Biotech laboratories store sterile media in litre lots and move them between vessels without opening anything. They need a disposable 1 L bottle assembly with a tubing cap. Liquid passes in and out through a flexible line, and displaced air must stay sterile. The line's end stays closed until use. The user connects it, pumps, slows or stops the flow one-handed, then seals and cuts the line for good. The level must be visible, the vent easy to tell from the line, and the tubing must not twist as the closure is tightened.

The assembly is gamma sterilised (25 to 40 kGy), wiped with ethanol and stored at -40 to +70 °C, sometimes frozen full. It is handled at room temperature.

The maker moulds plastic labware and assembles by hand. Its presses can't fill walls under 0.9 mm in stiff, slow-flowing plastics.

| Target or limit | Value |
|---|---|
| Yearly volume | 20,000 |
| Top mark; further marks | 1,000 mL ±5%; every 50 mL down to 100 |
| Bottle footprint, line not counted | 105 x 105 mm |
| Height overall | 310 mm |
| Empty mass | 200 g |
| Left after pumping out, standing level | 30 mL |
| Line length | 350 mm or more |
| Water flow at 0.14 bar | 0.4 L/min or more |
| Leaks at 0.14 bar | none |
| Pull on each outside tube joint | 15 N |
| Thumb force to shut the line | 45 N |
| Push to connect; press to release | 15 N; 12 N |
| Neck | 38-430, closed with 2.4 N m |
| Pump tubing | 3.2 x 6.4 mm |
| Vent outlet | female luer lock |
| Crimp-and-cut tool | 7 mm sleeve, wall 0.13 to 0.81 mm |
| Nose on receiving sets, mm from collar | Ø9.6 to 1.5; notch Ø6.9 to 4.6; Ø9.0 to 5.1; cone to Ø6.3 at 10.3; end 14.8; O-ring 4 x 1.5 at 12 |

## Design

**What loads a bottle that is never opened**

Pressure is low: 0.14 bar on the 30 mm mouth lifts the closure with 0.014 x 707 = 10 N. Handling matters more. The full assembly weighs about 1.17 kg, or 11.5 N, so a joint that holds 15 N also survives a steady lift of the bottle by its line, but not every jerk. Freezing adds about 9%, or 90 mL, which needs headspace above the top mark. Gamma rules out acetal for springs and latches, because it embrittles.

**Layout: where the liquid, air and twist go**

| Choice | Taken | Rejected, and why |
|---|---|---|
| Body | Square, 92 mm | Round, 92 mm: 62 cm² inside against 76 cm², so a litre stands 30 mm higher. It would fit, but has no flat for the scale |
| Liquid outlet | Dip tube through the neck | Outlet in the floor: one more sealed hole, always under liquid |
| Ports | Separate insert, held by a turning ring cap | Barbs on the cap: its 11 / 4.23 = 2.6 turns would twist the tubes |
| Stopping flow | Clamp outside the tube | Valve in the coupling: a wetted spring and seal, and a narrower way through |
| Clamp | Ratchet | Slide clamp: shuts, but throttles poorly |
| Coupling latch | Pushed aside by the entering nose | Latch held open by the thumb: one more thing to do while connecting |

**A litre in a square bottle**

With 1.5 mm walls and 20 mm outside corners, the inside section is 76.3 cm². The top mark at 135 mm gives 1,018 mL, less about 8 mL for the rounded heel and raised floor: 1,010 mL. A 6.6 mm step is 50 mL. More than 100 mL remains above the top mark, enough for ice.

The flats are the price of the square. Taken as 89 mm strips with fixed edges, they see 0.014 x 89² / (2 x 1.5²) = 25 MPa, about half of PETG's yield, and bulge by a few millimetres. The scale is therefore read without pressure.

The dip tube's tip lies in a corner, 0.2 mm above the floor. Its slanted mouth faces down, so it can't seal itself against the floor. Air enters once the level falls to the mouth's upper edge, 4.2 mm above the floor, which leaves about 24 mL.

**A closure that turns while the tubes stand still**

The cap's shoulder presses the insert's flange onto a 1.5 mm silicone gasket, squeezed 0.3 mm (20%) on the neck's end face. The neck is solid behind its thread, with a straight 30 mm bore, so that face is firm. The cap slips round the insert's 24.4 mm boss with 0.3 mm a side. The gasket ends the travel while the cap's skirt is still 3.2 mm above the neck flange.

The ports stand 13 mm apart, which leaves room for two tied tubes. Barb crests of 4.1 mm stretch the 3.2 mm tube bore by 28%. Ties behind the crests hold the four outside joints. The dip tube's joint has none, since a leak there stays in the bottle.

**Air in, germs and water out**

A bought 25 mm hydrophobic PTFE membrane on a polypropylene backing closes the vent. It is pinched on a 1.5 mm land, and twelve ribs on each side support it. The ribs leave 3.2 cm² open. Gamma weakens PTFE, so backing and ribs must carry the pressure. A red rim over the weld marks the vent.

**Shutting the line with one thumb**

The clamp is one moulded strip, bent back on itself. Base and arm are stiff, and the 1.5 mm back of the root bends. Two ridges flatten the tube to less than its two 1.6 mm walls, with an estimated gap of 2.5 mm at the last tooth but one and 2.2 mm at the last. The upper teeth throttle; the last takes up creep. I estimate 33 N and 37 N at those two teeth.

For the final cut, a stainless sleeve waits on the line: 7.1 mm outside, 0.43 mm wall.

**A latch that the nose opens itself**

The receiving nose fixes the socket's steps; I give each 0.125 mm a side. The latch's edge stands about 3.6 mm from the axis, so it catches the 4.5 mm shoulder by 0.9 mm, or 0.8 mm with the float taken up. Pressing it 1.3 mm frees the shoulder with 0.35 mm to spare, or 0.22 mm at worst float.

The nose's cone rises 1.35 mm in 5.2 mm, or 14.5°, and lifts the latch against its leaf. With friction of 0.3, an 8 N leaf costs 6 N of push. The O-ring adds about 6 N, so the peak is 12 N. In its 6.55 mm seat the ring is squeezed (1.5 - 1.23) / 1.5 = 18%.

The coupling's barb is the narrowest place. Polycarbonate on these presses needs a 0.9 mm wall, which leaves a 1.9 mm bore. At 0.5 L/min water runs there at 8.3 / 0.0284 = 290 cm/s. That is 4.3 kPa of dynamic pressure out of the 14 kPa available.

**What each piece is made of**

At 20,000 a year, moulds suit nearly every piece.

| Piece | Material | Process, and what it asks |
|---|---|---|
| Bottle | PETG | Blow moulding: parted on the diagonal so that the flats have draft; neck packed round the blow pin |
| Cap | PP medical | Injection moulding: unscrewing core, drafted flutes |
| Port insert | PP medical | Injection moulding: slides for the barbs, gate off the seal face |
| Gasket | Silicone | Die cutting: flat ring, 3 mm web |
| Filter base, filter top | PP medical | Injection moulding, then ultrasonic shear weld: 0.2 mm interference a side |
| Filter rim | PP medical | Overmoulding: steel shuts on both discs |
| Crimp sleeve | Stainless steel 304 | Annealed tube, sawn, tumbled, passivated, swaged in place |
| Pinch clamp | PP medical | Injection moulding, open: a slide from each end for the tube holes |
| Coupling body, plug | PC | Injection moulding: seamless socket, cored plug |
| Thumb latch | PVDF | Injection moulding: withstands gamma; leaf in one piece |

Bought: the membrane, a 4 x 1.5 silicone O-ring, four nylon ties, and TPE tubing cut to 391 mm (line), 219 mm (dip tube as drawn; the parts list's 215 mm must be corrected) and 38 mm (vent).

**Putting it together by hand**

1. Lay the membrane in the filter base, weld on the top, mould the rim.
2. Snap the latch into the coupling body, fit the O-ring to the plug, and latch the plug in.
3. Put gasket and dip tube on the insert, lower them into the bottle with the tip toward a corner, and tighten the cap.
4. Push the line onto its port. Slide on sleeve and open clamp, swage the sleeve, and fit the coupling.
5. Fit vent tube and filter, and tie the four outside joints.
6. Test by pressure decay, bag and irradiate.

**Check against the brief**

| Target | Verdict |
|---|---|
| Yearly volume | Suits the chosen tooling; not costed |
| Marks | Met: about 1,010 mL at the top, 50 mL steps to 100 |
| Footprint | Met: 92 x 92 mm, unpressurised |
| Height | Met: 274 mm over the vent |
| Mass | Met: about 170 g |
| Liquid left | To be tested; about 24 mL if the soft dip tube lies in its corner, slant down |
| Line length | Met: 391 mm |
| Flow | To be tested; estimate 0.5 L/min |
| Leaks; 15 N pull | To be tested, after irradiation |
| Thumb force | To be tested; estimate 37 N at the last tooth |
| Connect; release | To be tested; estimates 12 N and 10 N |
| Neck, tubing, luer, crimp tool, nose | Met by size, but the 7.1 mm sleeve must be tried in the 7 mm tool; 2.4 N m on the gasket and the sealed cut to be tested |
| Gamma, ethanol, storage | To be tested |
| Sterile air | To be tested: 0.22 micron membrane and its pinched edge, irradiated |
| No twist | To be tested; the gasket must hold the insert against the cap's friction |

Weak spots still open:
- The coupling has no valve, so the clamp must be shut before the plug is pulled. Whether a printed warning will do is a question for the buyer.
- The O-ring passes the resting latch with almost no clearance and may brush it, so the latch's edge must rest further from the axis. With the nose pushed to one side, the ring's squeeze falls to 10% on the loose side; the seat needs a closer bore.
- The latched nose has 0.7 mm of end play; the O-ring stays in its seat.
- Polypropylene is brittle at -40 °C, so a frozen assembly mustn't be dropped or clamped. The bag must say so.
- The clamp's root and the latch's preloaded leaf both creep. The force left after hot storage must be worked out, and either one thickened if it is too low.

design.py (build123d, millimetres) builds the pieces and their assembly, and ends with product, the parts list, where each made piece names the folder of its shop programs. Its other words: bodies: what moves as one, the first standing still; joins: how the copies of a body hold; joints: a tree, each at 0 in the pose drawn; after: joints that move first; holds_by: the pair that keeps a setting, or hand, or load; lifted: off the floor for this move; flexible: thin and springy; stops: copies that meet at the end of a range; followers: pushed along until they touch; order: each copy with the way it comes from, and how far; show: about six seconds of the product at work; comes_out: pulls right out; along: threaded on before the wire is fixed; bends: pressed aside as the other moves; in_place: wound, tied or threaded where it sits; limbs: a latch, tab or flap that bends as part of its piece; yearly: how many are made in a year; spec: the ratings, loads, sizes and flows of such a product; aside: pushed off its place meanwhile.

FILE: design.py
from math import cos, radians, tan

from build123d import *


# Bottle
BODY_W, CORNER_R, HEEL_R, SHOULDER_R, NECK_R = 92, 20, 10, 7, 4
WALL = 1.5
SHOULDER_Z, SHOULDER_SLOPE = 178.5, 35
NECK_D, RIM_Z = 33, 213
RING_D, RING_Z, RING_H = 42, 184.5, 2.5
THREAD_D, PITCH, THREAD_L = 37.3, 4.23, 11  # 38-430 neck and cap: a round thread 1.2 deep
MOUTH_D = NECK_D - 2 * WALL  # one straight bore: flange and thread stand solid on it, and the gasket bears on the wall's end face
PUSH_UP_D, PUSH_UP_H = 60, 2.5
TICK_X, TICK_LONG, TICK_SHORT, TICK_W, TICK_DEPTH = -17, 8, 4, 0.8, 0.3
LITRE_Z, TICK_STEP, TICKS = 135, 6.6, 19  # a tick every 50 mL, from 1000 down to 100

# Closure: the cap turns round the insert and presses it onto the gasket
GASKET_T, GASKET_SQUEEZE, GASKET_BORE = 1.5, 0.3, 28.4  # stretched onto the insert's skirt
FLANGE_D, FLANGE_T, SKIRT_D, SKIRT_H, SKIRT_T = 34.4, 2, 28.8, 4, 1.4
BOSS_D, BOSS_H, INSERT_WALL, PORT_X = 24.4, 7.5, 1.8, 6.5
SPIGOT_D, SPIGOT_END = 5, -5  # it carries the dip tube's barb clear of the skirt
CAP_D, CAP_H, CAP_TOP, CAP_PLAY, CAP_DRAFT = 43, 28, 2, 0.3, 0.7
BAND_H, BAND_STEP, FLUTES, FLUTE_R, FLUTE_DEPTH = 10, 0.2, 28, 1.8, 0.5
INSERT_Z = RIM_Z + GASKET_T - GASKET_SQUEEZE
CAP_Z = INSERT_Z + FLANGE_T + CAP_TOP - CAP_H
PORT_Z = INSERT_Z + BOSS_H
CAP_OFF = round(360 * THREAD_L / PITCH)

# Tubing, 1/8 x 1/4 inch, and what goes in and on it
TUBE_D, TUBE_BORE, VENT_L = 6.4, 3.2, 38  # drawn without its swell over the barbs
TIP_MITRE, TIP_LAND = 60, 0.8
BARB_L, BARB_ROOT, BARB_NECK, BARB_CREST, BARB_TIP, CREST_Z, BARB_BORE = 7, 4.2, 3.5, 4.1, 3.2, 4, 2.25  # the bore at its narrowest
SLEEVE_D, SLEEVE_BORE, SLEEVE_L = 7.1, 6.25, 19  # as lightly swaged onto the tube
SLEEVE_STOCK_D, SLEEVE_STOCK_WALL = 7.5, 0.4  # as it slips on
TIE_W, TIE_T, TIE_HEAD, TIE_BITE, TIE_AT = 2.5, 1, (3.8, 4.6, 4.4), 0.2, 1
# The corners of each run, and the radius at each corner
LINE = [(PORT_X, 0, PORT_Z), (PORT_X, 0, 264), (66.5, -10, 249), (98, -19, 207), (107.5, -29, 149), (96.5, -44, 99), (21, -68, 34), (-18.5, -72, 18.3)]
LINE_RADII = [28, 45, 45, 50, 95, 160]
DIP = [(PORT_X, 0, INSERT_Z + SPIGOT_END), (PORT_X, 0, 198), (0, -2, 150), (3.5, -1, 72), (31.5, 30, 0.5)]
DIP_RADII = [50, 250, 170]

# Vent filter: z = 0 is the membrane's seat
MEMBRANE_D, MEMBRANE_T, MEMBRANE_PINCH, OPEN_D = 25, 0.15, 0.03, 22  # filter 25
DISC_D, DISC_T, PLENUM, RIBS, RIB_W, RIB_START = 27.6, 1.8, 0.7, 12, 0.6, 3
SEAT_D, SEAT_H, SHEAR = 25.4, 1.1, 0.4  # the seat's wall centres the top, which is so much larger and is welded down it onto the membrane
LEAD_W, LEAD_H = 0.3, 0.5  # the top's lead-in, which starts the weld inside the seat
RIM_D, RIM_H, RIM_LIP_D = 30, 5.2, 23.6
STEM_D, STEM_L, STEM_BORE = 6, 3, 3.5
HUB_D, HUB_TOP, LUER_MOUTH, LUER_DEPTH, LUER_TAPER, LUER_THROAT = 6.5, 9.3, 4.29, 7.7, 0.06, 2.6  # female luer lock
LUG_SPAN, LUG_W, LUG_T = 7.78, 3, 1.1

# Pinch clamp: X along the tube from the arm's ridge, Y toward the arm
CLAMP_W, BASE_Y, BASE_T, BACK_T, ARM_T = 18, -8, 2.8, 1.5, 2.2  # base and arm are stiff, the back of the root is the spring
ROOT_X, ROOT_R, ARM_RISE, ARM_L = 7.5, 9.5, 20, 23.4
CATCH_X, CATCH_R, CATCH_LEAN, CATCH_L, CATCH_T, HEEL_T = -16.5, 4, 19, 20.5, 1.5, 2
RIDGE_GAP, RIDGE_TIP, RIDGE_FROM, RIDGE_TO = 6.2, 1, 4, 17.5
ANVIL_X, ANVIL_TOP, ANVIL_FROM, ANVIL_TO = 0.7, 3, -14, 6  # its long ramp stiffens the base
CORE_AT, CORE_L, CORE_H = (-1.5, -5.7), 9, 1.3
ROOT_HOLE_W, ROOT_HOLE_H = 10, 6.2  # a little closer than the tube, so that the open clamp stays where it is put
EYE_D = 6.9
TEETH, TOOTH_PITCH, TOOTH_H = 6, 1.3, 0.8
GRIP_RIBS, GRIP_PITCH = 4, 2.5
ARM_SHUT, ARM_LAST, CATCH_OPEN = 19, 21.5, 11  # sprung against the tube, the ridges stand under 0.8 of its two walls apart when shut, and 0.7 at the last tooth

# Coupling, of the maker's own series: Z from the mouth toward the barb, X toward the thumb pad. The set that it feeds ends in the plug's nose, bored through
HEAD_D, HEAD_FLAT, HEAD_L, BARREL_D, BARREL_END, BODY_L = 19, 6.6, 6, 13, 12.6, 17
LAND_D, LAND_L, SHOULDER_D, NOSE_D, FIT = 9.6, 1.5, 9, 6.3, 0.25  # the plug's three steps, each guided in the socket
COUPLING_BORE, COUPLING_NECK, COUPLING_TIP = 1.9, 3.75, 3.7  # the bore at its narrowest: polycarbonate won't fill a thinner barb
GUIDE_END, SEAL_Z, SOCKET_L = 5.6, 10.3, 15.1
NOTCH_D, NOTCH_END, RAMP_Z, TIP_D, TIP_L, NOSE_L = 6.9, 4.6, 5.1, 4.8, 1.2, 14.8
ORING_BORE, ORING_CORD, ORING_Z, GROOVE_D, GROOVE_W = 4, 1.5, 12, 4.1, 2.1  # the ring passes the latch at rest, and only the ramp behind it lifts the latch
SLOT_Z, SLOT_T, SLOT_W, PLAY = 2, 2.2, 14, 0.15
LATCH_TRAVEL, WINDOW_D, FUNNEL_D, EDGE_T = 1.3, 9.7, 9.4, 0.5
FORK_SLIT, HOOK_X, HOOK_H = 2, -4.6, 0.85
PAD_X, PAD_T, PAD_W, PAD_Z, PAD_L, PAD_R, PAD_DISH = 12.6, 1.6, 14.6, 1, 12, 3, 0.4
LEAF_T, LEAF_R, LEAF_LEAN, LEAF_PRELOAD, NIB_R, NIB_Z = 0.95, 1.2, 12, 0.6, 0.5, 5.3
COLLAR_D, COLLAR_T, GRIP_L, GRIP_WAIST, GRIP_END, PLUG_WALL, THIN_WALL = 15, 1.6, 15, 10.6, 14, 1.5, 1.05
PLUG_OUT = NOSE_L + 1

DRAFT, BLEND = 0.6, 0.5  # of moulded walls, and in their inside corners
UP = (Align.CENTER, Align.CENTER, Align.MIN)
DOWN = (Align.CENTER, Align.CENTER, Align.MAX)


def spot(frame, *point):
    return (frame * Pos(point)).position


def way(frame, *vector):
    return spot(frame, *vector) - frame.position


def on(frame, *points):
    return [spot(frame, *p) for p in points]


def along(corners, leg, distance, toward):
    """A frame on one leg of a run, so far from its first corner: Z down the tube, X as near to toward as it can be."""
    start = Vector(corners[leg])
    heading = (Vector(corners[leg + 1]) - start).normalized()
    return Plane(start + heading * distance, x_dir=heading.cross(Vector(toward)).cross(heading), z_dir=heading).location


def end_of(corners, toward):
    return along(corners, len(corners) - 2, (Vector(corners[-1]) - Vector(corners[-2])).length, toward)


PORTS = [Pos(-PORT_X, 0, BOSS_H), Pos(PORT_X, 0, BOSS_H), Pos(PORT_X, 0, SPIGOT_END) * Rot(X=180)]  # in the insert: vent, line, dip tube
FILTER_PORT = Pos(0, 0, -DISC_T - STEM_L) * Rot(X=180)
SLEEVE = along(LINE, 2, 16, (0, -1, 0))
CLAMP = along(LINE, 3, 31, (1, 1, 0)) * Plane.ZX.location
COUPLING = end_of(LINE, (0, -1, -0.2)) * Pos(0, 0, BODY_L) * Rot(X=180)
FILTER = Pos(-PORT_X, 0, PORT_Z + VENT_L + STEM_L + DISC_T)
DIP_END = end_of(DIP, (0, 0, 1))
DIP_TIP = DIP_END * Pos(TUBE_D / 2 - TIP_LAND, 0, 0) * Rot(Y=-TIP_MITRE)

# In the clamp: where the straight arm and catch begin on their outer faces (X toward their tips), and what each bends about
ROOT = Vector(ROOT_X, BASE_Y + ROOT_R)
HEEL = Vector(CATCH_X, BASE_Y + CATCH_R)
ARM = Pos(ROOT) * Rot(Z=180 - ARM_RISE) * Pos(0, -ROOT_R)
CATCH = Pos(HEEL) * Rot(Z=90 - CATCH_LEAN) * Pos(0, CATCH_R)
ARM_PIVOT = ROOT + Vector(ROOT_R - BACK_T / 2, 0).rotate(Axis.Z, 15)
CATCH_PIVOT = HEEL - Vector(CATCH_R - HEEL_T / 2, 0)
PAWL = (ARM_L, -0.7)
LEAF_BEND = Vector(PAD_X - PAD_T - LEAF_R, PAD_Z + PAD_L - LEAF_T - LEAF_R)  # in the latch's side view: where the leaf turns back under the pad


def turned(*points):
    """A solid of revolution about Z from its (radius, height) outline; a third number rounds that corner."""
    with BuildPart() as solid:
        with BuildSketch(Plane.XZ) as outline:
            with BuildLine():
                Polyline(*[p[:2] for p in points], close=True)
            make_face()
            for r, z, radius in (p for p in points if len(p) == 3):
                fillet(outline.vertices().sort_by_distance((r, z, 0))[0], radius)
        revolve()
    return solid.part


def ring(outer, bore, height):
    with BuildPart() as solid:
        with BuildSketch():
            Circle(outer / 2)
            Circle(bore / 2, mode=Mode.SUBTRACT)
        extrude(amount=height)
    return solid.part


def barb(neck=BARB_NECK, tip=BARB_TIP):
    """Hose barb for 3.2 mm bore, standing on z = 0, not yet bored; its stem thickens toward the root, against a sideways pull."""
    return turned((0, 0), (BARB_ROOT / 2 + BLEND / 2, 0), (BARB_ROOT / 2, BLEND / 2, BLEND), (neck / 2, CREST_Z - 0.2),
                  (BARB_CREST / 2, CREST_Z), (tip / 2, BARB_L, 0.3), (0, BARB_L))


def hose(corners, radii):
    with BuildPart() as tube:
        with BuildLine() as run:
            FilletPolyline(*corners, radius=radii)
        with BuildSketch(Plane(corners[0], z_dir=(0, 0, 1))):
            Circle(TUBE_D / 2)
            Circle(TUBE_BORE / 2, mode=Mode.SUBTRACT)
        sweep(path=run.wire())
    return tube.part


def bottle_form(inset=0):
    """The bottle's plain outside, or with an inset the room within."""
    slope, neck = radians(SHOULDER_SLOPE), NECK_D / 2 - inset
    cone = lambda r: SHOULDER_Z - (r - NECK_D / 2) * tan(slope) - inset / cos(slope)
    dome_r = PUSH_UP_D**2 / (8 * PUSH_UP_H) + PUSH_UP_H / 2
    with BuildPart() as form:
        with BuildSketch(Plane.XY.offset(inset)):
            RectangleRounded(BODY_W - 2 * inset, BODY_W - 2 * inset, CORNER_R - inset)
        extrude(amount=RIM_Z)
        fillet(form.faces().sort_by(Axis.Z)[0].edges(), HEEL_R - inset)
        # Conical shoulder and neck; the cone meets each flat in an arch
        add(turned((0, 0), (BODY_W, 0), (BODY_W, cone(BODY_W)), (neck, cone(neck)), (neck, RIM_Z), (0, RIM_Z)), mode=Mode.INTERSECT)
        fillet([e for e in form.edges() if cone(BODY_W) < e.bounding_box().min.Z and e.center().Z < cone(BODY_W / 2 - SHOULDER_R)], SHOULDER_R - inset)
        fillet(form.edges().filter_by(GeomType.CIRCLE).filter_by_position(Axis.Z, SHOULDER_Z - WALL, SHOULDER_Z + WALL), NECK_R + inset)
        with Locations((0, 0, PUSH_UP_H - dome_r)):
            Sphere(dome_r + inset, mode=Mode.SUBTRACT)
    return form.part


def bottle_outside():
    with BuildPart() as bottle:
        add(bottle_form())
        with Locations((0, 0, RING_Z)):
            add(turned((0, 0), (RING_D / 2, 0), (RING_D / 2, 1), (NECK_D / 2, RING_H), (0, RING_H)))
        with Locations((0, 0, RIM_Z - THREAD_L)):
            add(turned((0, (NECK_D - THREAD_D) / 2), (NECK_D / 2, (NECK_D - THREAD_D) / 2), (THREAD_D / 2, 0), (THREAD_D / 2, THREAD_L), (0, THREAD_L)))
        with BuildSketch(Plane.XZ.offset(BODY_W / 2)):
            for k in range(TICKS):
                with Locations((TICK_X, LITRE_Z - k * TICK_STEP)):
                    Rectangle(TICK_SHORT if k % 2 else TICK_LONG, TICK_W, align=(Align.MIN, Align.CENTER))
        extrude(amount=-TICK_DEPTH, taper=45, mode=Mode.SUBTRACT)
    return bottle.part


def make_bottle():
    with BuildPart() as bottle:
        add(bottle_outside())
        add(bottle_form(WALL), mode=Mode.SUBTRACT)
    return bottle.part


def make_cap():
    lean, ceiling, bore, opening = tan(radians(CAP_DRAFT)), CAP_H - CAP_TOP, THREAD_D / 2, BOSS_D / 2 + CAP_PLAY
    band = CAP_D / 2 - BAND_H * lean
    grip, top = band - BAND_STEP, CAP_D / 2 - CAP_H * lean - BAND_STEP
    with BuildPart() as cap:
        add(turned((bore + CAP_PLAY + BAND_H * lean, 0), (CAP_D / 2, 0), (band, BAND_H), (grip, BAND_H), (top, CAP_H, 0.4),
                   (opening, CAP_H), (opening, ceiling), (bore, ceiling, BLEND), (bore, BAND_H + 1), (bore + CAP_PLAY, BAND_H)))
        with Locations((0, 0, BAND_H)), PolarLocations(grip + FLUTE_R - FLUTE_DEPTH, FLUTES):
            Cone(FLUTE_R, FLUTE_R + CAP_H * lean, CAP_H, align=UP, mode=Mode.SUBTRACT)
    return cap.part


def make_port_insert():
    boss, room, ceiling, skirt = BOSS_D / 2, BOSS_D / 2 - INSERT_WALL, BOSS_H - INSERT_WALL, SKIRT_D / 2
    with BuildPart() as insert:
        add(turned((0, BOSS_H), (boss - 0.1, BOSS_H, 1), (boss, FLANGE_T, CAP_PLAY), (FLANGE_D / 2, FLANGE_T), (FLANGE_D / 2, 0),
                   (skirt, 0), (skirt - 0.05, 0.6 - SKIRT_H), (skirt - 0.5, -SKIRT_H), (skirt - SKIRT_T + 0.1, -SKIRT_H), (skirt - SKIRT_T, 0, BLEND),
                   (room, 0, BLEND), (room - 0.1, ceiling, BLEND), (0, ceiling)))
        with Locations((PORT_X, 0, 0)):
            add(turned((0, SPIGOT_END), (SPIGOT_D / 2, SPIGOT_END), (SPIGOT_D / 2 + 0.1, ceiling - BLEND / 2), (SPIGOT_D / 2 + BLEND, ceiling), (0, ceiling)))
        with Locations(*PORTS):
            add(barb())
        for port in PORTS:  # the bores widen both ways from the flange
            with Locations(Location((port.position.X, 0, FLANGE_T / 2), port.orientation)):
                Cone(BARB_BORE / 2, BARB_BORE / 2 + 0.12, BOSS_H + BARB_L - FLANGE_T / 2, align=UP, mode=Mode.SUBTRACT)
    return insert.part


def make_gasket():
    return ring(FLANGE_D, GASKET_BORE, GASKET_T)


def make_vent_tube():
    return ring(TUBE_D, TUBE_BORE, VENT_L)


def make_transfer_tube():
    return hose(LINE, LINE_RADII)


def make_dip_tube():
    with BuildPart() as tube:
        add(hose(DIP, DIP_RADII))
        with Locations(DIP_TIP):  # the slant keeps it from sucking onto the floor
            Box(5 * TUBE_D, 2 * TUBE_D, 2 * TUBE_D, align=UP, mode=Mode.SUBTRACT)
    return tube.part


def make_crimp_sleeve():
    return ring(SLEEVE_D, SLEEVE_BORE, SLEEVE_L)


def make_cable_tie():
    bore = TUBE_D - 2 * TIE_BITE
    with BuildPart() as tie:
        add(ring(bore + 2 * TIE_T, bore, TIE_W))
        with Locations((bore / 2, 0, TIE_W / 2)):
            Box(*TIE_HEAD, align=(Align.MIN, Align.CENTER, Align.CENTER))
        fillet(tie.faces().sort_by(Axis.X)[-1].edges(), 0.6)
    return tie.part


def plenum():
    """The ribbed room on each side of the membrane, from z = 0 upward."""
    with BuildPart() as room:
        with BuildSketch():
            Circle(OPEN_D / 2)
            with PolarLocations(RIB_START, RIBS):
                Rectangle(OPEN_D / 2, RIB_W, align=(Align.MIN, Align.CENTER), mode=Mode.SUBTRACT)
        extrude(amount=PLENUM)
    return room.part


def make_filter_base():
    seat, stem_end = SEAT_D / 2, -DISC_T - STEM_L
    with BuildPart() as base:
        add(turned((0, 0), (seat, 0), (seat, SEAT_H), (DISC_D / 2, SEAT_H), (DISC_D / 2, -DISC_T),
                   (STEM_D / 2, -DISC_T, BLEND), (STEM_D / 2 - 0.1, stem_end), (0, stem_end)))
        add(plenum(), rotation=(180, 0, 0), mode=Mode.SUBTRACT)
        with Locations(FILTER_PORT):
            add(barb())
        add(turned((0, 0), (STEM_BORE / 2, 0), (STEM_BORE / 2 - 0.1, -STEM_L), (BARB_BORE / 2 + 0.08, stem_end + 1),
                   (BARB_BORE / 2, stem_end - BARB_L), (0, stem_end - BARB_L)), mode=Mode.SUBTRACT)
    return base.part


def make_filter_top():
    edge, pinched, floor = (SEAT_D + SHEAR) / 2, MEMBRANE_T - MEMBRANE_PINCH, HUB_TOP - LUER_DEPTH
    with BuildPart() as top:
        add(turned((0, pinched), (edge - LEAD_W, pinched), (edge, pinched + LEAD_H), (edge, DISC_T),
                   (HUB_D / 2 + 0.05, DISC_T, BLEND), (HUB_D / 2 - 0.05, HUB_TOP), (0, HUB_TOP)))
        add(plenum(), mode=Mode.SUBTRACT)
        with BuildSketch(Plane.XY.offset(HUB_TOP)):
            Circle(LUG_SPAN / 2)
            Rectangle(LUG_SPAN, LUG_W, mode=Mode.INTERSECT)
        extrude(amount=-LUG_T)
        add(turned((0, 0), (LUER_THROAT / 2, 0), (LUER_THROAT / 2, floor), ((LUER_MOUTH - LUER_TAPER * LUER_DEPTH) / 2, floor),
                   (LUER_MOUTH / 2, HUB_TOP), (0, HUB_TOP)), mode=Mode.SUBTRACT)
    return top.part


def make_membrane():
    with BuildPart() as membrane:
        Cylinder(MEMBRANE_D / 2, MEMBRANE_T, align=UP)
    return membrane.part


def make_filter_rim():
    """Moulded round the welded halves: it covers their seam and never reaches the membrane."""
    lip, disc, top = RIM_LIP_D / 2, DISC_D / 2, (SEAT_D + SHEAR) / 2
    with BuildPart() as rim:
        with BuildSketch():
            Circle(RIM_D / 2)
        extrude(amount=RIM_H / 2, both=True, taper=1)
        add(turned((0, -RIM_H), (lip, -RIM_H), (lip, -DISC_T), (disc, -DISC_T), (disc, SEAT_H), (top, SEAT_H),
                   (top, DISC_T), (lip, DISC_T), (lip, RIM_H), (0, RIM_H)), mode=Mode.SUBTRACT)
    return rim.part


def make_pinch_clamp():
    floor, jaw = BASE_Y + BASE_T, RIDGE_GAP / 2
    shut = CATCH.inverse() * Pos(ARM_PIVOT) * Rot(Z=ARM_SHUT) * Pos(-ARM_PIVOT) * ARM
    lowest = spot(shut, *PAWL).X + PLAY - TOOTH_PITCH  # the upper teeth throttle, the last but one shuts, the last takes up creep
    teeth = [(lowest + k * TOOTH_PITCH, -CATCH_T - h) for k in range(TEETH) for h in (0, TOOTH_H)]
    with BuildPart() as clamp:
        with BuildSketch() as side:
            with BuildLine():
                Line((CATCH_X, BASE_Y), (ROOT_X, BASE_Y))
                CenterArc(ROOT, ROOT_R, -90, 180 - ARM_RISE)
                Polyline(*on(ARM, (0, 0), (ARM_L - 2, 0), PAWL, (ARM_L, 0), (ARM_L - 2, ARM_T), (0, ARM_T)))
                ThreePointArc((ROOT_X, floor), ROOT + (ROOT_R - BACK_T, 0), spot(ARM, 0, ARM_T))
                Line((CATCH_X, floor), (ROOT_X, floor))
                TangentArc((CATCH_X, floor), spot(CATCH, 0, -HEEL_T), tangent=(-1, 0))
                Polyline(*on(CATCH, (0, -HEEL_T), (CATCH_L / 3, -CATCH_T), *teeth, (CATCH_L, -CATCH_T), (CATCH_L, 0.6), (CATCH_L - 1, 0.6), (CATCH_L - 2, 0), (0, 0)))
                CenterArc(HEEL, CATCH_R, -90, -90 - CATCH_LEAN)
            make_face()
            # Pinch ridges, both cored through
            Polygon((ANVIL_FROM, floor), (ANVIL_TO, floor), (ANVIL_X + ANVIL_TOP / 2, -jaw), (ANVIL_X - ANVIL_TOP / 2, -jaw), align=None)
            Polygon((-RIDGE_TIP / 2, jaw), (RIDGE_TIP / 2, jaw), *on(ARM, (RIDGE_FROM, ARM_T), (RIDGE_TO, ARM_T)), align=None)
            Polygon((0, jaw + 3), *on(ARM, (RIDGE_FROM + 2, ARM_T), (RIDGE_TO - 2, ARM_T)), align=None, mode=Mode.SUBTRACT)
            fillet(side.vertices().filter_by_position(Axis.X, -ROOT_X, ROOT_X - 0.5), 0.4)
            with Locations(CORE_AT):
                SlotOverall(CORE_L, CORE_H, mode=Mode.SUBTRACT)
            with Locations(*on(ARM, *[(ARM_L - 4 - k * GRIP_PITCH, 0.5) for k in range(GRIP_RIBS)])):
                Circle(0.9)
        extrude(amount=CLAMP_W / 2, both=True, taper=DRAFT)
        with BuildSketch(Plane.YZ.offset(ROOT_X)):
            SlotOverall(ROOT_HOLE_W, ROOT_HOLE_H, rotation=90)
        extrude(amount=ROOT_R + 1, mode=Mode.SUBTRACT)
        with BuildSketch(Plane.YZ.offset(CATCH_X + CATCH_R)):
            Circle(EYE_D / 2)
        extrude(amount=-2 * CATCH_R - 1, mode=Mode.SUBTRACT)
    return clamp.part


def socket():
    """The coupling's bore: a chamfered mouth, a guide behind the slot, a long lead-in for the O-ring, its seat, and the way through the barb."""
    mouth, guide, seat, end = (LAND_D + FIT) / 2, (SHOULDER_D + FIT) / 2, (NOSE_D + FIT) / 2, BODY_L + BARB_L
    return turned((0, 0), (mouth + 0.5, 0), (mouth + 0.01, 0.5), (mouth - 0.01, SLOT_Z), (guide + 0.01, SLOT_Z + SLOT_T), (guide - 0.01, GUIDE_END),
                  (seat + 0.02, SEAL_Z, 2), (seat - 0.03, SOCKET_L, 0.3), (COUPLING_BORE / 2 + 0.08, SOCKET_L + 0.4, 1), (COUPLING_BORE / 2, end), (0, end))


def latch_slot():
    """Across the head; on the far side it widens to two ledges, behind which the latch's hooks lie sunk."""
    with BuildPart() as slot:
        with BuildSketch(Plane.XY.offset(SLOT_Z)):
            Rectangle(HEAD_D, SLOT_W)
            with Locations((HOOK_X, 0)):
                Rectangle(HEAD_D, HEAD_D, align=(Align.MAX, Align.CENTER))
        extrude(amount=SLOT_T)
    return slot.part


def make_coupling_body():
    with BuildPart() as body:
        with BuildSketch() as head:
            Circle(HEAD_D / 2)
            Rectangle(2 * HEAD_FLAT, HEAD_D, mode=Mode.INTERSECT)
            fillet(head.vertices(), 2)
        extrude(amount=HEAD_L, taper=DRAFT)
        Cone(BARREL_D / 2, BARREL_END / 2, BODY_L, align=UP)
        fillet(body.edges().sort_by(Axis.Z)[-1], 0.8)
        with Locations((0, 0, BODY_L)):
            add(barb(COUPLING_NECK, COUPLING_TIP))
        add(socket(), mode=Mode.SUBTRACT)
        add(latch_slot(), mode=Mode.SUBTRACT)
    return body.part


def latch_window():
    """At rest its far edge lies in the plug's notch, and a funnel on the socket's axis leads onto that edge; a slit makes the plate a fork."""
    front, edge = SLOT_Z + PLAY, WINDOW_D / 2 - LATCH_TRAVEL
    with BuildPart() as window:
        with BuildSketch(Plane.XY.offset(SLOT_Z + SLOT_T)):
            Rectangle(HEAD_D, FORK_SLIT, align=(Align.MAX, Align.CENTER))
            with Locations((LATCH_TRAVEL, 0)):
                Circle(WINDOW_D / 2)
        extrude(amount=-SLOT_T)
        add(turned((0, SLOT_Z), (FUNNEL_D / 2, SLOT_Z), (FUNNEL_D / 2, front), (edge - 0.05, SLOT_Z + SLOT_T - PLAY - EDGE_T), (0, SLOT_Z + SLOT_T - PLAY - EDGE_T)))
    return window.part


def make_thumb_latch():
    front, back, under, end, side = SLOT_Z + PLAY, SLOT_Z + SLOT_T - PLAY, PAD_X - PAD_T, PAD_Z + PAD_L, SLOT_W / 2 - PLAY
    stop, nib = HEAD_FLAT + LATCH_TRAVEL, Vector(HEAD_FLAT - LEAF_PRELOAD + NIB_R, NIB_Z)
    with BuildPart() as latch:
        with BuildSketch(Plane.XZ):  # thumb pad and leaf spring, as moulded: the nib presses on the head beside the plate, so that the plate doesn't cock
            with BuildLine():
                Polyline((PAD_X, PAD_Z), (under, PAD_Z), (under, LEAF_BEND.Y))
                inner = CenterArc(LEAF_BEND, LEAF_R, 0, 180 - LEAF_LEAN)
                outer = CenterArc(LEAF_BEND, LEAF_R + LEAF_T, 90, 90 - LEAF_LEAN)
                Polyline(inner @ 1, nib + (NIB_R, 0), nib + (NIB_R - LEAF_T, 0), outer @ 1)
                Line(outer @ 0, (PAD_X, end))
                SagittaArc((PAD_X, PAD_Z), (PAD_X, end), PAD_DISH)
            make_face()
            with Locations(nib):
                Circle(NIB_R)
        extrude(amount=PAD_W / 2, both=True, taper=DRAFT)
        with BuildSketch(Plane.YZ) as pad:
            Rectangle(PAD_W, end, align=(Align.CENTER, Align.MIN))
            fillet(pad.vertices().group_by(Axis.Y)[-1], PAD_R)
        extrude(amount=PAD_X, mode=Mode.INTERSECT)
        with BuildSketch(Plane.XZ):  # plate: a shoulder ends the press
            Polygon((under + 0.5, PAD_Z + 0.2), (under + 0.5, back), (-HEAD_FLAT, back), (-HEAD_FLAT, front), (stop, front), (stop, PAD_Z + 0.2), align=None)
        extrude(amount=side, both=True, taper=DRAFT)
        with BuildSketch(Plane.XY.offset((front + back) / 2)):  # hooks: the latch comes out only if both prongs are squeezed together
            Polygon((HOOK_X, -side - HOOK_H), (HOOK_X, side + HOOK_H), (HOOK_X - 0.4, side + HOOK_H), (-HEAD_FLAT, side), (-HEAD_FLAT, -side), (HOOK_X - 0.4, -side - HOOK_H), align=None)
        extrude(amount=(back - front) / 2 - side * tan(radians(DRAFT)), both=True)
        add(latch_window(), mode=Mode.SUBTRACT)
    return latch.part


def plug_hollow():
    floor, nose, notch, grip = NOSE_L - PLUG_WALL, GROOVE_D / 2 - THIN_WALL, NOTCH_D / 2 - THIN_WALL - 0.1, GRIP_WAIST / 2 - PLUG_WALL
    return turned((0, floor), (nose - 0.05, floor, BLEND), (nose, SEAL_Z, 1), (notch, RAMP_Z + 2, 1), (notch + 0.1, 1, 1), (grip - 0.2, -1.5, 1), (grip + 0.1, 5 - GRIP_L, 5),
                  (GRIP_END / 2 - PLUG_WALL, -GRIP_L), (0, -GRIP_L))


def make_plug():
    land, notch, shoulder, nose = LAND_D / 2, NOTCH_D / 2, SHOULDER_D / 2, NOSE_D / 2
    root, flare = (GRIP_WAIST / 2 + 0.6, -COLLAR_T), (GRIP_END / 2, 1 - GRIP_L)
    with BuildPart() as plug:
        with BuildSketch(Plane.XZ):
            with BuildLine():
                Polyline(root, (COLLAR_D / 2, 0.1 - COLLAR_T), (COLLAR_D / 2, -0.1), (land, 0), (land, LAND_L - 0.3), (land - 0.3, LAND_L), (notch, LAND_L),
                         (notch, NOTCH_END), (shoulder, NOTCH_END), (shoulder, RAMP_Z), (nose, SEAL_Z), (nose, NOSE_L - TIP_L), (TIP_D / 2, NOSE_L),
                         (0, NOSE_L), (0, -GRIP_L), (GRIP_END / 2, -GRIP_L), flare)
                ThreePointArc(flare, (GRIP_WAIST / 2, -GRIP_L / 2), root)
            make_face()
            with Locations((GROOVE_D / 2, ORING_Z)):
                Rectangle(nose, GROOVE_W, align=(Align.MIN, Align.CENTER), mode=Mode.SUBTRACT)
        revolve()
        add(plug_hollow(), mode=Mode.SUBTRACT)
    return plug.part


def make_o_ring():
    with BuildPart() as seal:
        Torus((ORING_BORE + ORING_CORD) / 2, ORING_CORD / 2)
    return seal.part


if __name__ == "__main__":
    tie = make_cable_tie()
    assembly = Compound(children=[
        Pos(0, 0, 0) * make_bottle(),  # Bottle-1
        Pos(0, 0, RIM_Z - GASKET_SQUEEZE / 2) * make_gasket(),  # Gasket-1
        Pos(0, 0, INSERT_Z) * make_port_insert(),  # Port insert-1
        Pos(0, 0, CAP_Z) * make_cap(),  # Cap-1
        Pos(0, 0, 0) * make_dip_tube(),  # Dip tube-1
        Pos(-PORT_X, 0, PORT_Z) * make_vent_tube(),  # Vent tube-1
        FILTER * make_filter_base(),  # Filter base-1
        FILTER * make_membrane(),  # Membrane-1
        FILTER * make_filter_top(),  # Filter top-1
        FILTER * make_filter_rim(),  # Filter rim-1
        Pos(0, 0, 0) * make_transfer_tube(),  # Transfer tube-1
        SLEEVE * make_crimp_sleeve(),  # Crimp sleeve-1
        CLAMP * make_pinch_clamp(),  # Pinch clamp-1
        COUPLING * make_coupling_body(),  # Coupling body-1
        COUPLING * make_thumb_latch(),  # Thumb latch-1
        COUPLING * make_plug(),  # Plug-1
        COUPLING * Pos(0, 0, ORING_Z) * make_o_ring(),  # O-ring-1
        Pos(-PORT_X, 0, PORT_Z + TIE_AT) * Rot(Z=140) * tie,  # Cable tie-1
        Pos(PORT_X, 0, PORT_Z + TIE_AT) * Rot(Z=100) * tie,  # Cable tie-2
        Pos(-PORT_X, 0, PORT_Z + VENT_L - TIE_AT - TIE_W) * Rot(Z=255) * tie,  # Cable tie-3
        COUPLING * Pos(0, 0, BODY_L + TIE_AT) * Rot(Z=-50) * tie,  # Cable tie-4
    ])


def made(folder, material, finish, **more):
    return {"folder": folder, "material": material, "finish": finish, **more}


def neck_thread(male, top):
    return [{"male": male, "d": THREAD_D, "pitch": PITCH, "from": [0, 0, top], "to": [0, 0, top - THREAD_L]}]


NATURAL, BLUISH = "#e9ebee translucent plastic", "#a9c9ee clear"
SOFT_TUBE = {"material": "TPE", "finish": NATURAL, "flexible": True, "tube": TUBE_D}  # sold by the metre, and drawn in the curves that it takes when fitted
TUBING = "medical TPE tubing 3.2 x 6.4, knife-cut"
TIPS_X = spot(ARM, ARM_L, 0).X - 0.05  # in the gap between the tips of arm and catch
TURN_CAP = {"joint": "cap", "grip": "Cap-1", "at": [CAP_D / 2 - 0.5, 0, CAP_Z + 18], "hold": "Bottle-1",
            "by": [["Cap-1", "Bottle-1"], ["Cap-1", "Port insert-1"], "squeeze of the gasket"]}
MOVE_PLUG = {"joint": "plug", "grip": "Plug-1", "hold": "Coupling body-1", "source": "worked"}
SEATED = round(360 * GASKET_SQUEEZE / PITCH)

product = {
    "name": "1 L single-use bottle assembly with tubing cap",
    "yearly": 20000,
    "pieces": {
        "Bottle": made("bottle", "PETG", "clear", threads=neck_thread(True, RIM_Z)),
        "Gasket": made("gasket", "silicone", "white rubber"),
        "Port insert": made("port_insert", "PP medical", NATURAL),
        "Cap": made("cap", "PP medical", "#e2e4e8 plastic", threads=neck_thread(False, RIM_Z - CAP_Z)),
        "Filter base": made("filter_base", "PP medical", NATURAL),
        "Filter top": made("filter_top", "PP medical", NATURAL),
        "Filter rim": made("filter_rim", "PP medical", "#b5121b plastic"),
        "Crimp sleeve": made("crimp_sleeve", "stainless steel 304", "stainless steel", set=True),
        "Pinch clamp": made("pinch_clamp", "PP medical", "#e8ecf0 plastic"),
        "Coupling body": made("coupling_body", "PC", BLUISH),
        "Thumb latch": made("thumb_latch", "PVDF", "white plastic", flexible=True),  # only its leaf and its prongs bend
        "Plug": made("plug", "PC", BLUISH),
        "Dip tube": {"bought": f"{TUBING} 215 long with a slanted end", **SOFT_TUBE},
        "Vent tube": {"bought": f"{TUBING} {VENT_L} long", **SOFT_TUBE},
        "Transfer tube": {"bought": f"{TUBING} 391 long", **SOFT_TUBE},
        "Membrane": {"bought": "hydrophobic PTFE filter membrane on a PP backing, 25 mm, 0.22 micron", "material": "PTFE", "finish": "white plastic", "grams": 0.05, "flexible": True},
        "O-ring": {"bought": "ORING 4x1.5", "material": "silicone", "finish": "white rubber"},
        "Cable tie": {"bought": "cable tie 2.5 x 100, tail cut off", "material": "PA6", "finish": NATURAL, "grams": 0.1, "flexible": True},
    },
    "bodies": {"bottle": ["Bottle-1"], "cap": ["Cap-1"], "latch": ["Thumb latch-1"], "plug": ["Plug-1", "O-ring-1"]},
    "joins": [
        ["Dip tube-1", "Port insert-1", "press"], ["Vent tube-1", "Port insert-1", "press"], ["Transfer tube-1", "Port insert-1", "press"],
        ["Filter base-1", "Vent tube-1", "press"], ["Coupling body-1", "Transfer tube-1", "press"], ["Crimp sleeve-1", "Transfer tube-1", "crimp"],
        ["Gasket-1", "Port insert-1", "press"], ["Pinch clamp-1", "Transfer tube-1", "press"],
        # An ultrasonic shear weld, run to a set force and not to a stop, which also fuses the membrane's backing to the land
        ["Filter top-1", "Filter base-1", "weld"], ["Filter rim-1", "Filter base-1", "overmould"], ["Filter rim-1", "Filter top-1", "overmould"],
        ["Cable tie-1", "Vent tube-1", "clamp"], ["Cable tie-2", "Transfer tube-1", "clamp"],
        ["Cable tie-3", "Vent tube-1", "clamp"], ["Cable tie-4", "Transfer tube-1", "clamp"],
    ],
    "joints": [
        # Once off its thread the cap stays captive on the tubes, and lifts out with the insert and all that is on it
        {"name": "cap", "type": "screw", "on": "bottle", "moves": "cap", "at": [0, 0, RIM_Z], "axis": [0, 0, 1], "pitch": PITCH,
         "range": [0, CAP_OFF], "comes_out": True, "holds_by": ["Cap-1", "Port insert-1"]},
        {"name": "latch", "type": "slide", "on": "bottle", "moves": "latch", "at": spot(COUPLING, 0, 0, SLOT_Z + SLOT_T / 2),
         "axis": way(COUPLING, -1, 0, 0), "range": [0, LATCH_TRAVEL]},
        # The notch's square flank holds the plug in until the latch is pressed. Only the coupling is lifted off the bench
        {"name": "plug", "type": "slide", "on": "bottle", "moves": "plug", "at": COUPLING.position, "axis": way(COUPLING, 0, 0, -1),
         "range": [0, PLUG_OUT], "comes_out": True, "lifted": True, "holds_by": ["Thumb latch-1", "Plug-1"]},
    ],
    "limbs": [
        {"name": "arm", "of": "Pinch clamp-1", "box": [[TIPS_X, 2, -10], [ROOT_X + ROOT_R - BACK_T - 0.5, 22, 10]],
         "at": spot(CLAMP, *ARM_PIVOT), "axis": way(CLAMP, 0, 0, 1), "range": [0, ARM_LAST]},
        {"name": "catch", "of": "Pinch clamp-1", "box": [[-24, CATCH_PIVOT.Y, -10], [TIPS_X - 0.02, 22, 10]],
         "at": spot(CLAMP, *CATCH_PIVOT), "axis": way(CLAMP, 0, 0, 1), "range": [0, CATCH_OPEN]},
        {"name": "leaf", "of": "Thumb latch-1", "box": [[5, -PAD_W, SLOT_Z + SLOT_T], [LEAF_BEND.X, PAD_W, BODY_L]],
         "at": spot(COUPLING, LEAF_BEND.X, 0, PAD_Z + PAD_L - LEAF_T / 2), "axis": way(COUPLING, 0, -1, 0), "range": [0, 14.2]},
    ],
    "followers": [{"joint": "catch", "between": ["catch", "arm"], "toward": -1},
                  {"joint": "latch", "between": ["Thumb latch-1", "Plug-1"], "toward": -1},  # it rides up the plug's ramp against its leaf, and clicks into the notch
                  {"joint": "leaf", "between": ["leaf", "Coupling body-1"], "toward": -1}],
    "stops": [{"joint": "latch", "at": 0, "between": ["Thumb latch-1", "Coupling body-1"]},
              {"joint": "latch", "at": LATCH_TRAVEL, "between": ["Thumb latch-1", "Coupling body-1"]},
              {"joint": "plug", "at": 0, "between": ["Plug-1", "Coupling body-1"]}],
    "bends": [["Transfer tube-1", "Pinch clamp-1"]],
    "order": [
        # The rim is not put on but moulded in place
        {"group": "filter", "steps": [{"put": ["Filter base-1"]}, *({"put": [c], "from": [0, 0, 1], "travel": 10} for c in ("Membrane-1", "Filter top-1", "Filter rim-1"))]},
        {"group": "plug", "steps": [{"put": ["Plug-1"]}, {"put": ["O-ring-1"], "from": way(COUPLING, 0, 0, 1), "travel": 10}]},
        {"group": "coupling", "steps": [
            {"put": ["Coupling body-1"]},
            {"put": ["Thumb latch-1"], "from": way(COUPLING, 1, 0, 0), "travel": 20},
            {"put": ["@plug"], "from": way(COUPLING, 0, 0, -1), "travel": 20, "aside": {"Thumb latch-1": way(COUPLING, -LATCH_TRAVEL, 0, 0)}}]},
        {"group": "insert", "steps": [{"put": ["Port insert-1"]}, *({"put": [c], "from": [0, 0, -1], "travel": 15} for c in ("Gasket-1", "Dip tube-1"))]},
        {"put": ["Bottle-1"]},
        {"put": ["@insert"], "from": [0, 0, 1], "travel": 220},
        {"put": ["Cap-1"], "from": [0, 0, 1], "travel": 45},
        {"put": ["Transfer tube-1"], "from": [0, 0, 1], "travel": 12},
        {"put": ["Crimp sleeve-1"], "along": "Transfer tube-1"},  # it slides on at its stock size, and is swaged in its place
        {"put": ["Pinch clamp-1"], "along": "Transfer tube-1"},
        {"put": ["@coupling"], "from": way(COUPLING, 0, 0, -1), "travel": 15},
        {"put": ["Vent tube-1"], "from": [0, 0, 1], "travel": 12},
        {"put": ["@filter"], "from": [0, 0, 1], "travel": 12},
        {"put": ["Cable tie-1", "Cable tie-2", "Cable tie-3", "Cable tie-4"], "in_place": "tied"},
    ],
    "show": [{"move": {"arm": ARM_SHUT}, "seconds": 0.9}, {"move": {"latch": LATCH_TRAVEL}, "seconds": 0.4},
             {"move": {"plug": PLUG_OUT}, "seconds": 0.8}, {"move": {"latch": 0}, "seconds": 0.3}, {"move": {"plug": 0}, "seconds": 0.8},
             {"move": {"arm": 0}, "seconds": 0.6}, {"move": {"cap": 720}, "seconds": 1.2}, {"move": {"cap": 0}, "seconds": 1.2}],
    "spec": {
        "mates": [["Bottle-1", "38-430 neck"], ["Cap-1", "38-430 cap"], ["Filter top-1", "luer female lock"],
                  ["Filter base-1", "filter 25"], ["Membrane-1", "filter disc 25"]],
        "wetted": ["Bottle-1", "Gasket-1", "Port insert-1", "Dip tube-1", "Transfer tube-1", "Coupling body-1", "Plug-1", "O-ring-1"],
        "meets": ["water", "ethanol"], "bar": 0.14, "grams": 170,
        "range_c": [-40, 70],  # in storage: clamp, latch and tubes are worked at room temperature
        "loads": [{"in": "Bottle-1", "bar": 0.14}, {"on": "Coupling body-1", "newtons": 15, "way": way(COUPLING, 0, 0, -1), "at": spot(COUPLING, 0, 0, HEAD_L)}],
        "flows": [{"of": "water", "bar": 0.14, "in": spot(COUPLING, 0, 0, SOCKET_L), "out": spot(DIP_END, 0, 0, -9), "bore": COUPLING_BORE,
                   "open": {"latch": LATCH_TRAVEL, "plug": PLUG_OUT, "arm": 0}, "shut": {"arm": ARM_SHUT}},
                  {"of": "air", "bar": 0.14, "in": [-PORT_X, 0, INSERT_Z], "out": spot(FILTER, 0, 0, HUB_TOP - 1)}],
        "acts": [
            {"act": "lift", "mate": "bench", "from": 0, "to": 100, "grip": "Bottle-1", "at": [BODY_W / 2, 0, 100], "by": ["weight"],
             "curve": [[0, 1.7], [100, 1.7]], "source": "worked"},
            {"act": "screw cap close", **TURN_CAP, "from": CAP_OFF, "to": 0,
             "curve": [[CAP_OFF, 20], [SEATED, 40], [SEATED / 2, 900], [0, 2400]], "source": "2.4 N m for a 38-430 closure"},
            {"act": "pinch clamp close", "joint": "arm", "from": 0, "to": ARM_SHUT, "grip": "Pinch clamp-1", "at": spot(CLAMP * ARM, ARM_L - 5, 0, 0),
             "hold": "Transfer tube-1", "by": ["arm", "catch", ["arm", "Transfer tube-1"], "flattening of the tube"],
             "curve": [[0, 0], [8.8, 10], [9.1, 7], [11.3, 13], [11.6, 9], [13.8, 17], [14.1, 13], [16.2, 24], [16.5, 20], [18.7, 33], [ARM_SHUT, 28]], "source": "worked"},
            {"act": "thumb latch press", "joint": "latch", "from": 0, "to": LATCH_TRAVEL, "grip": "Thumb latch-1",
             "at": spot(COUPLING, PAD_X - PAD_DISH, 0, PAD_Z + PAD_L / 2), "hold": "Coupling body-1", "by": ["leaf"],
             "curve": [[0, 3], [LATCH_TRAVEL, 10]], "source": "worked"},
            {"act": "plug pull", **MOVE_PLUG, "from": 0, "to": PLUG_OUT, "after": {"latch": LATCH_TRAVEL}, "at": spot(COUPLING, 0, GRIP_WAIST / 2, -GRIP_L / 2),
             "by": [["O-ring-1", "Coupling body-1"]], "curve": [[0, 0], [0.3, 7], [1, 5], [1.7, 5], [2.6, 0.5], [PLUG_OUT, 0]]},
            {"act": "plug or mating half push in", **MOVE_PLUG, "from": PLUG_OUT, "to": 0, "at": spot(COUPLING, 0, (PLUG_WALL - GRIP_END) / 2, -GRIP_L),
             "by": [["O-ring-1", "Coupling body-1"], ["Thumb latch-1", "Plug-1"], "leaf"],
             "curve": [[PLUG_OUT, 0], [5.2, 0], [5, 2.5], [2.6, 5], [1.9, 11], [1.6, 12], [1.4, 8], [0.6, 8], [0.5, 5], [0, 5]]},
            {"act": "pinch clamp release", "joint": "catch", "from": 0, "to": CATCH_OPEN, "grip": "Pinch clamp-1", "at": spot(CLAMP * CATCH, CATCH_L, -1, 0),
             "hold": "Transfer tube-1", "by": ["catch", ["catch", "arm"]], "curve": [[0, 0], [6.5, 5], [7, 9], [9.7, 12], [10, 8], [CATCH_OPEN, 9]], "source": "worked"},
            {"act": "luer lock", "mate": "luer male lock", "from": 0, "to": 180, "grip": "Filter top-1", "at": spot(FILTER, 0, HUB_D / 2, HUB_TOP - 3),
             "hold": "Filter rim-1", "by": ["taper"], "curve": [[0, 2], [140, 10], [180, 100]], "source": "usual"},
            {"act": "crimp and cut the sleeve", "mate": "crimp tool", "from": 0, "to": 60, "grip": "Crimp sleeve-1",
             "at": spot(SLEEVE, SLEEVE_D / 2, 0, SLEEVE_L / 2), "hold": "Transfer tube-1", "by": ["yield of the sleeve, felt at the tool's handles"],
             "curve": [[0, 5], [20, 60], [45, 150], [55, 250], [60, 20]], "source": "usual"},
            {"act": "screw cap open", **TURN_CAP, "from": 0, "to": CAP_OFF,
             "curve": [[0, 1200], [SEATED / 2, 450], [SEATED, 40], [CAP_OFF, 20]], "source": "half of closing"},
        ],
    },
}
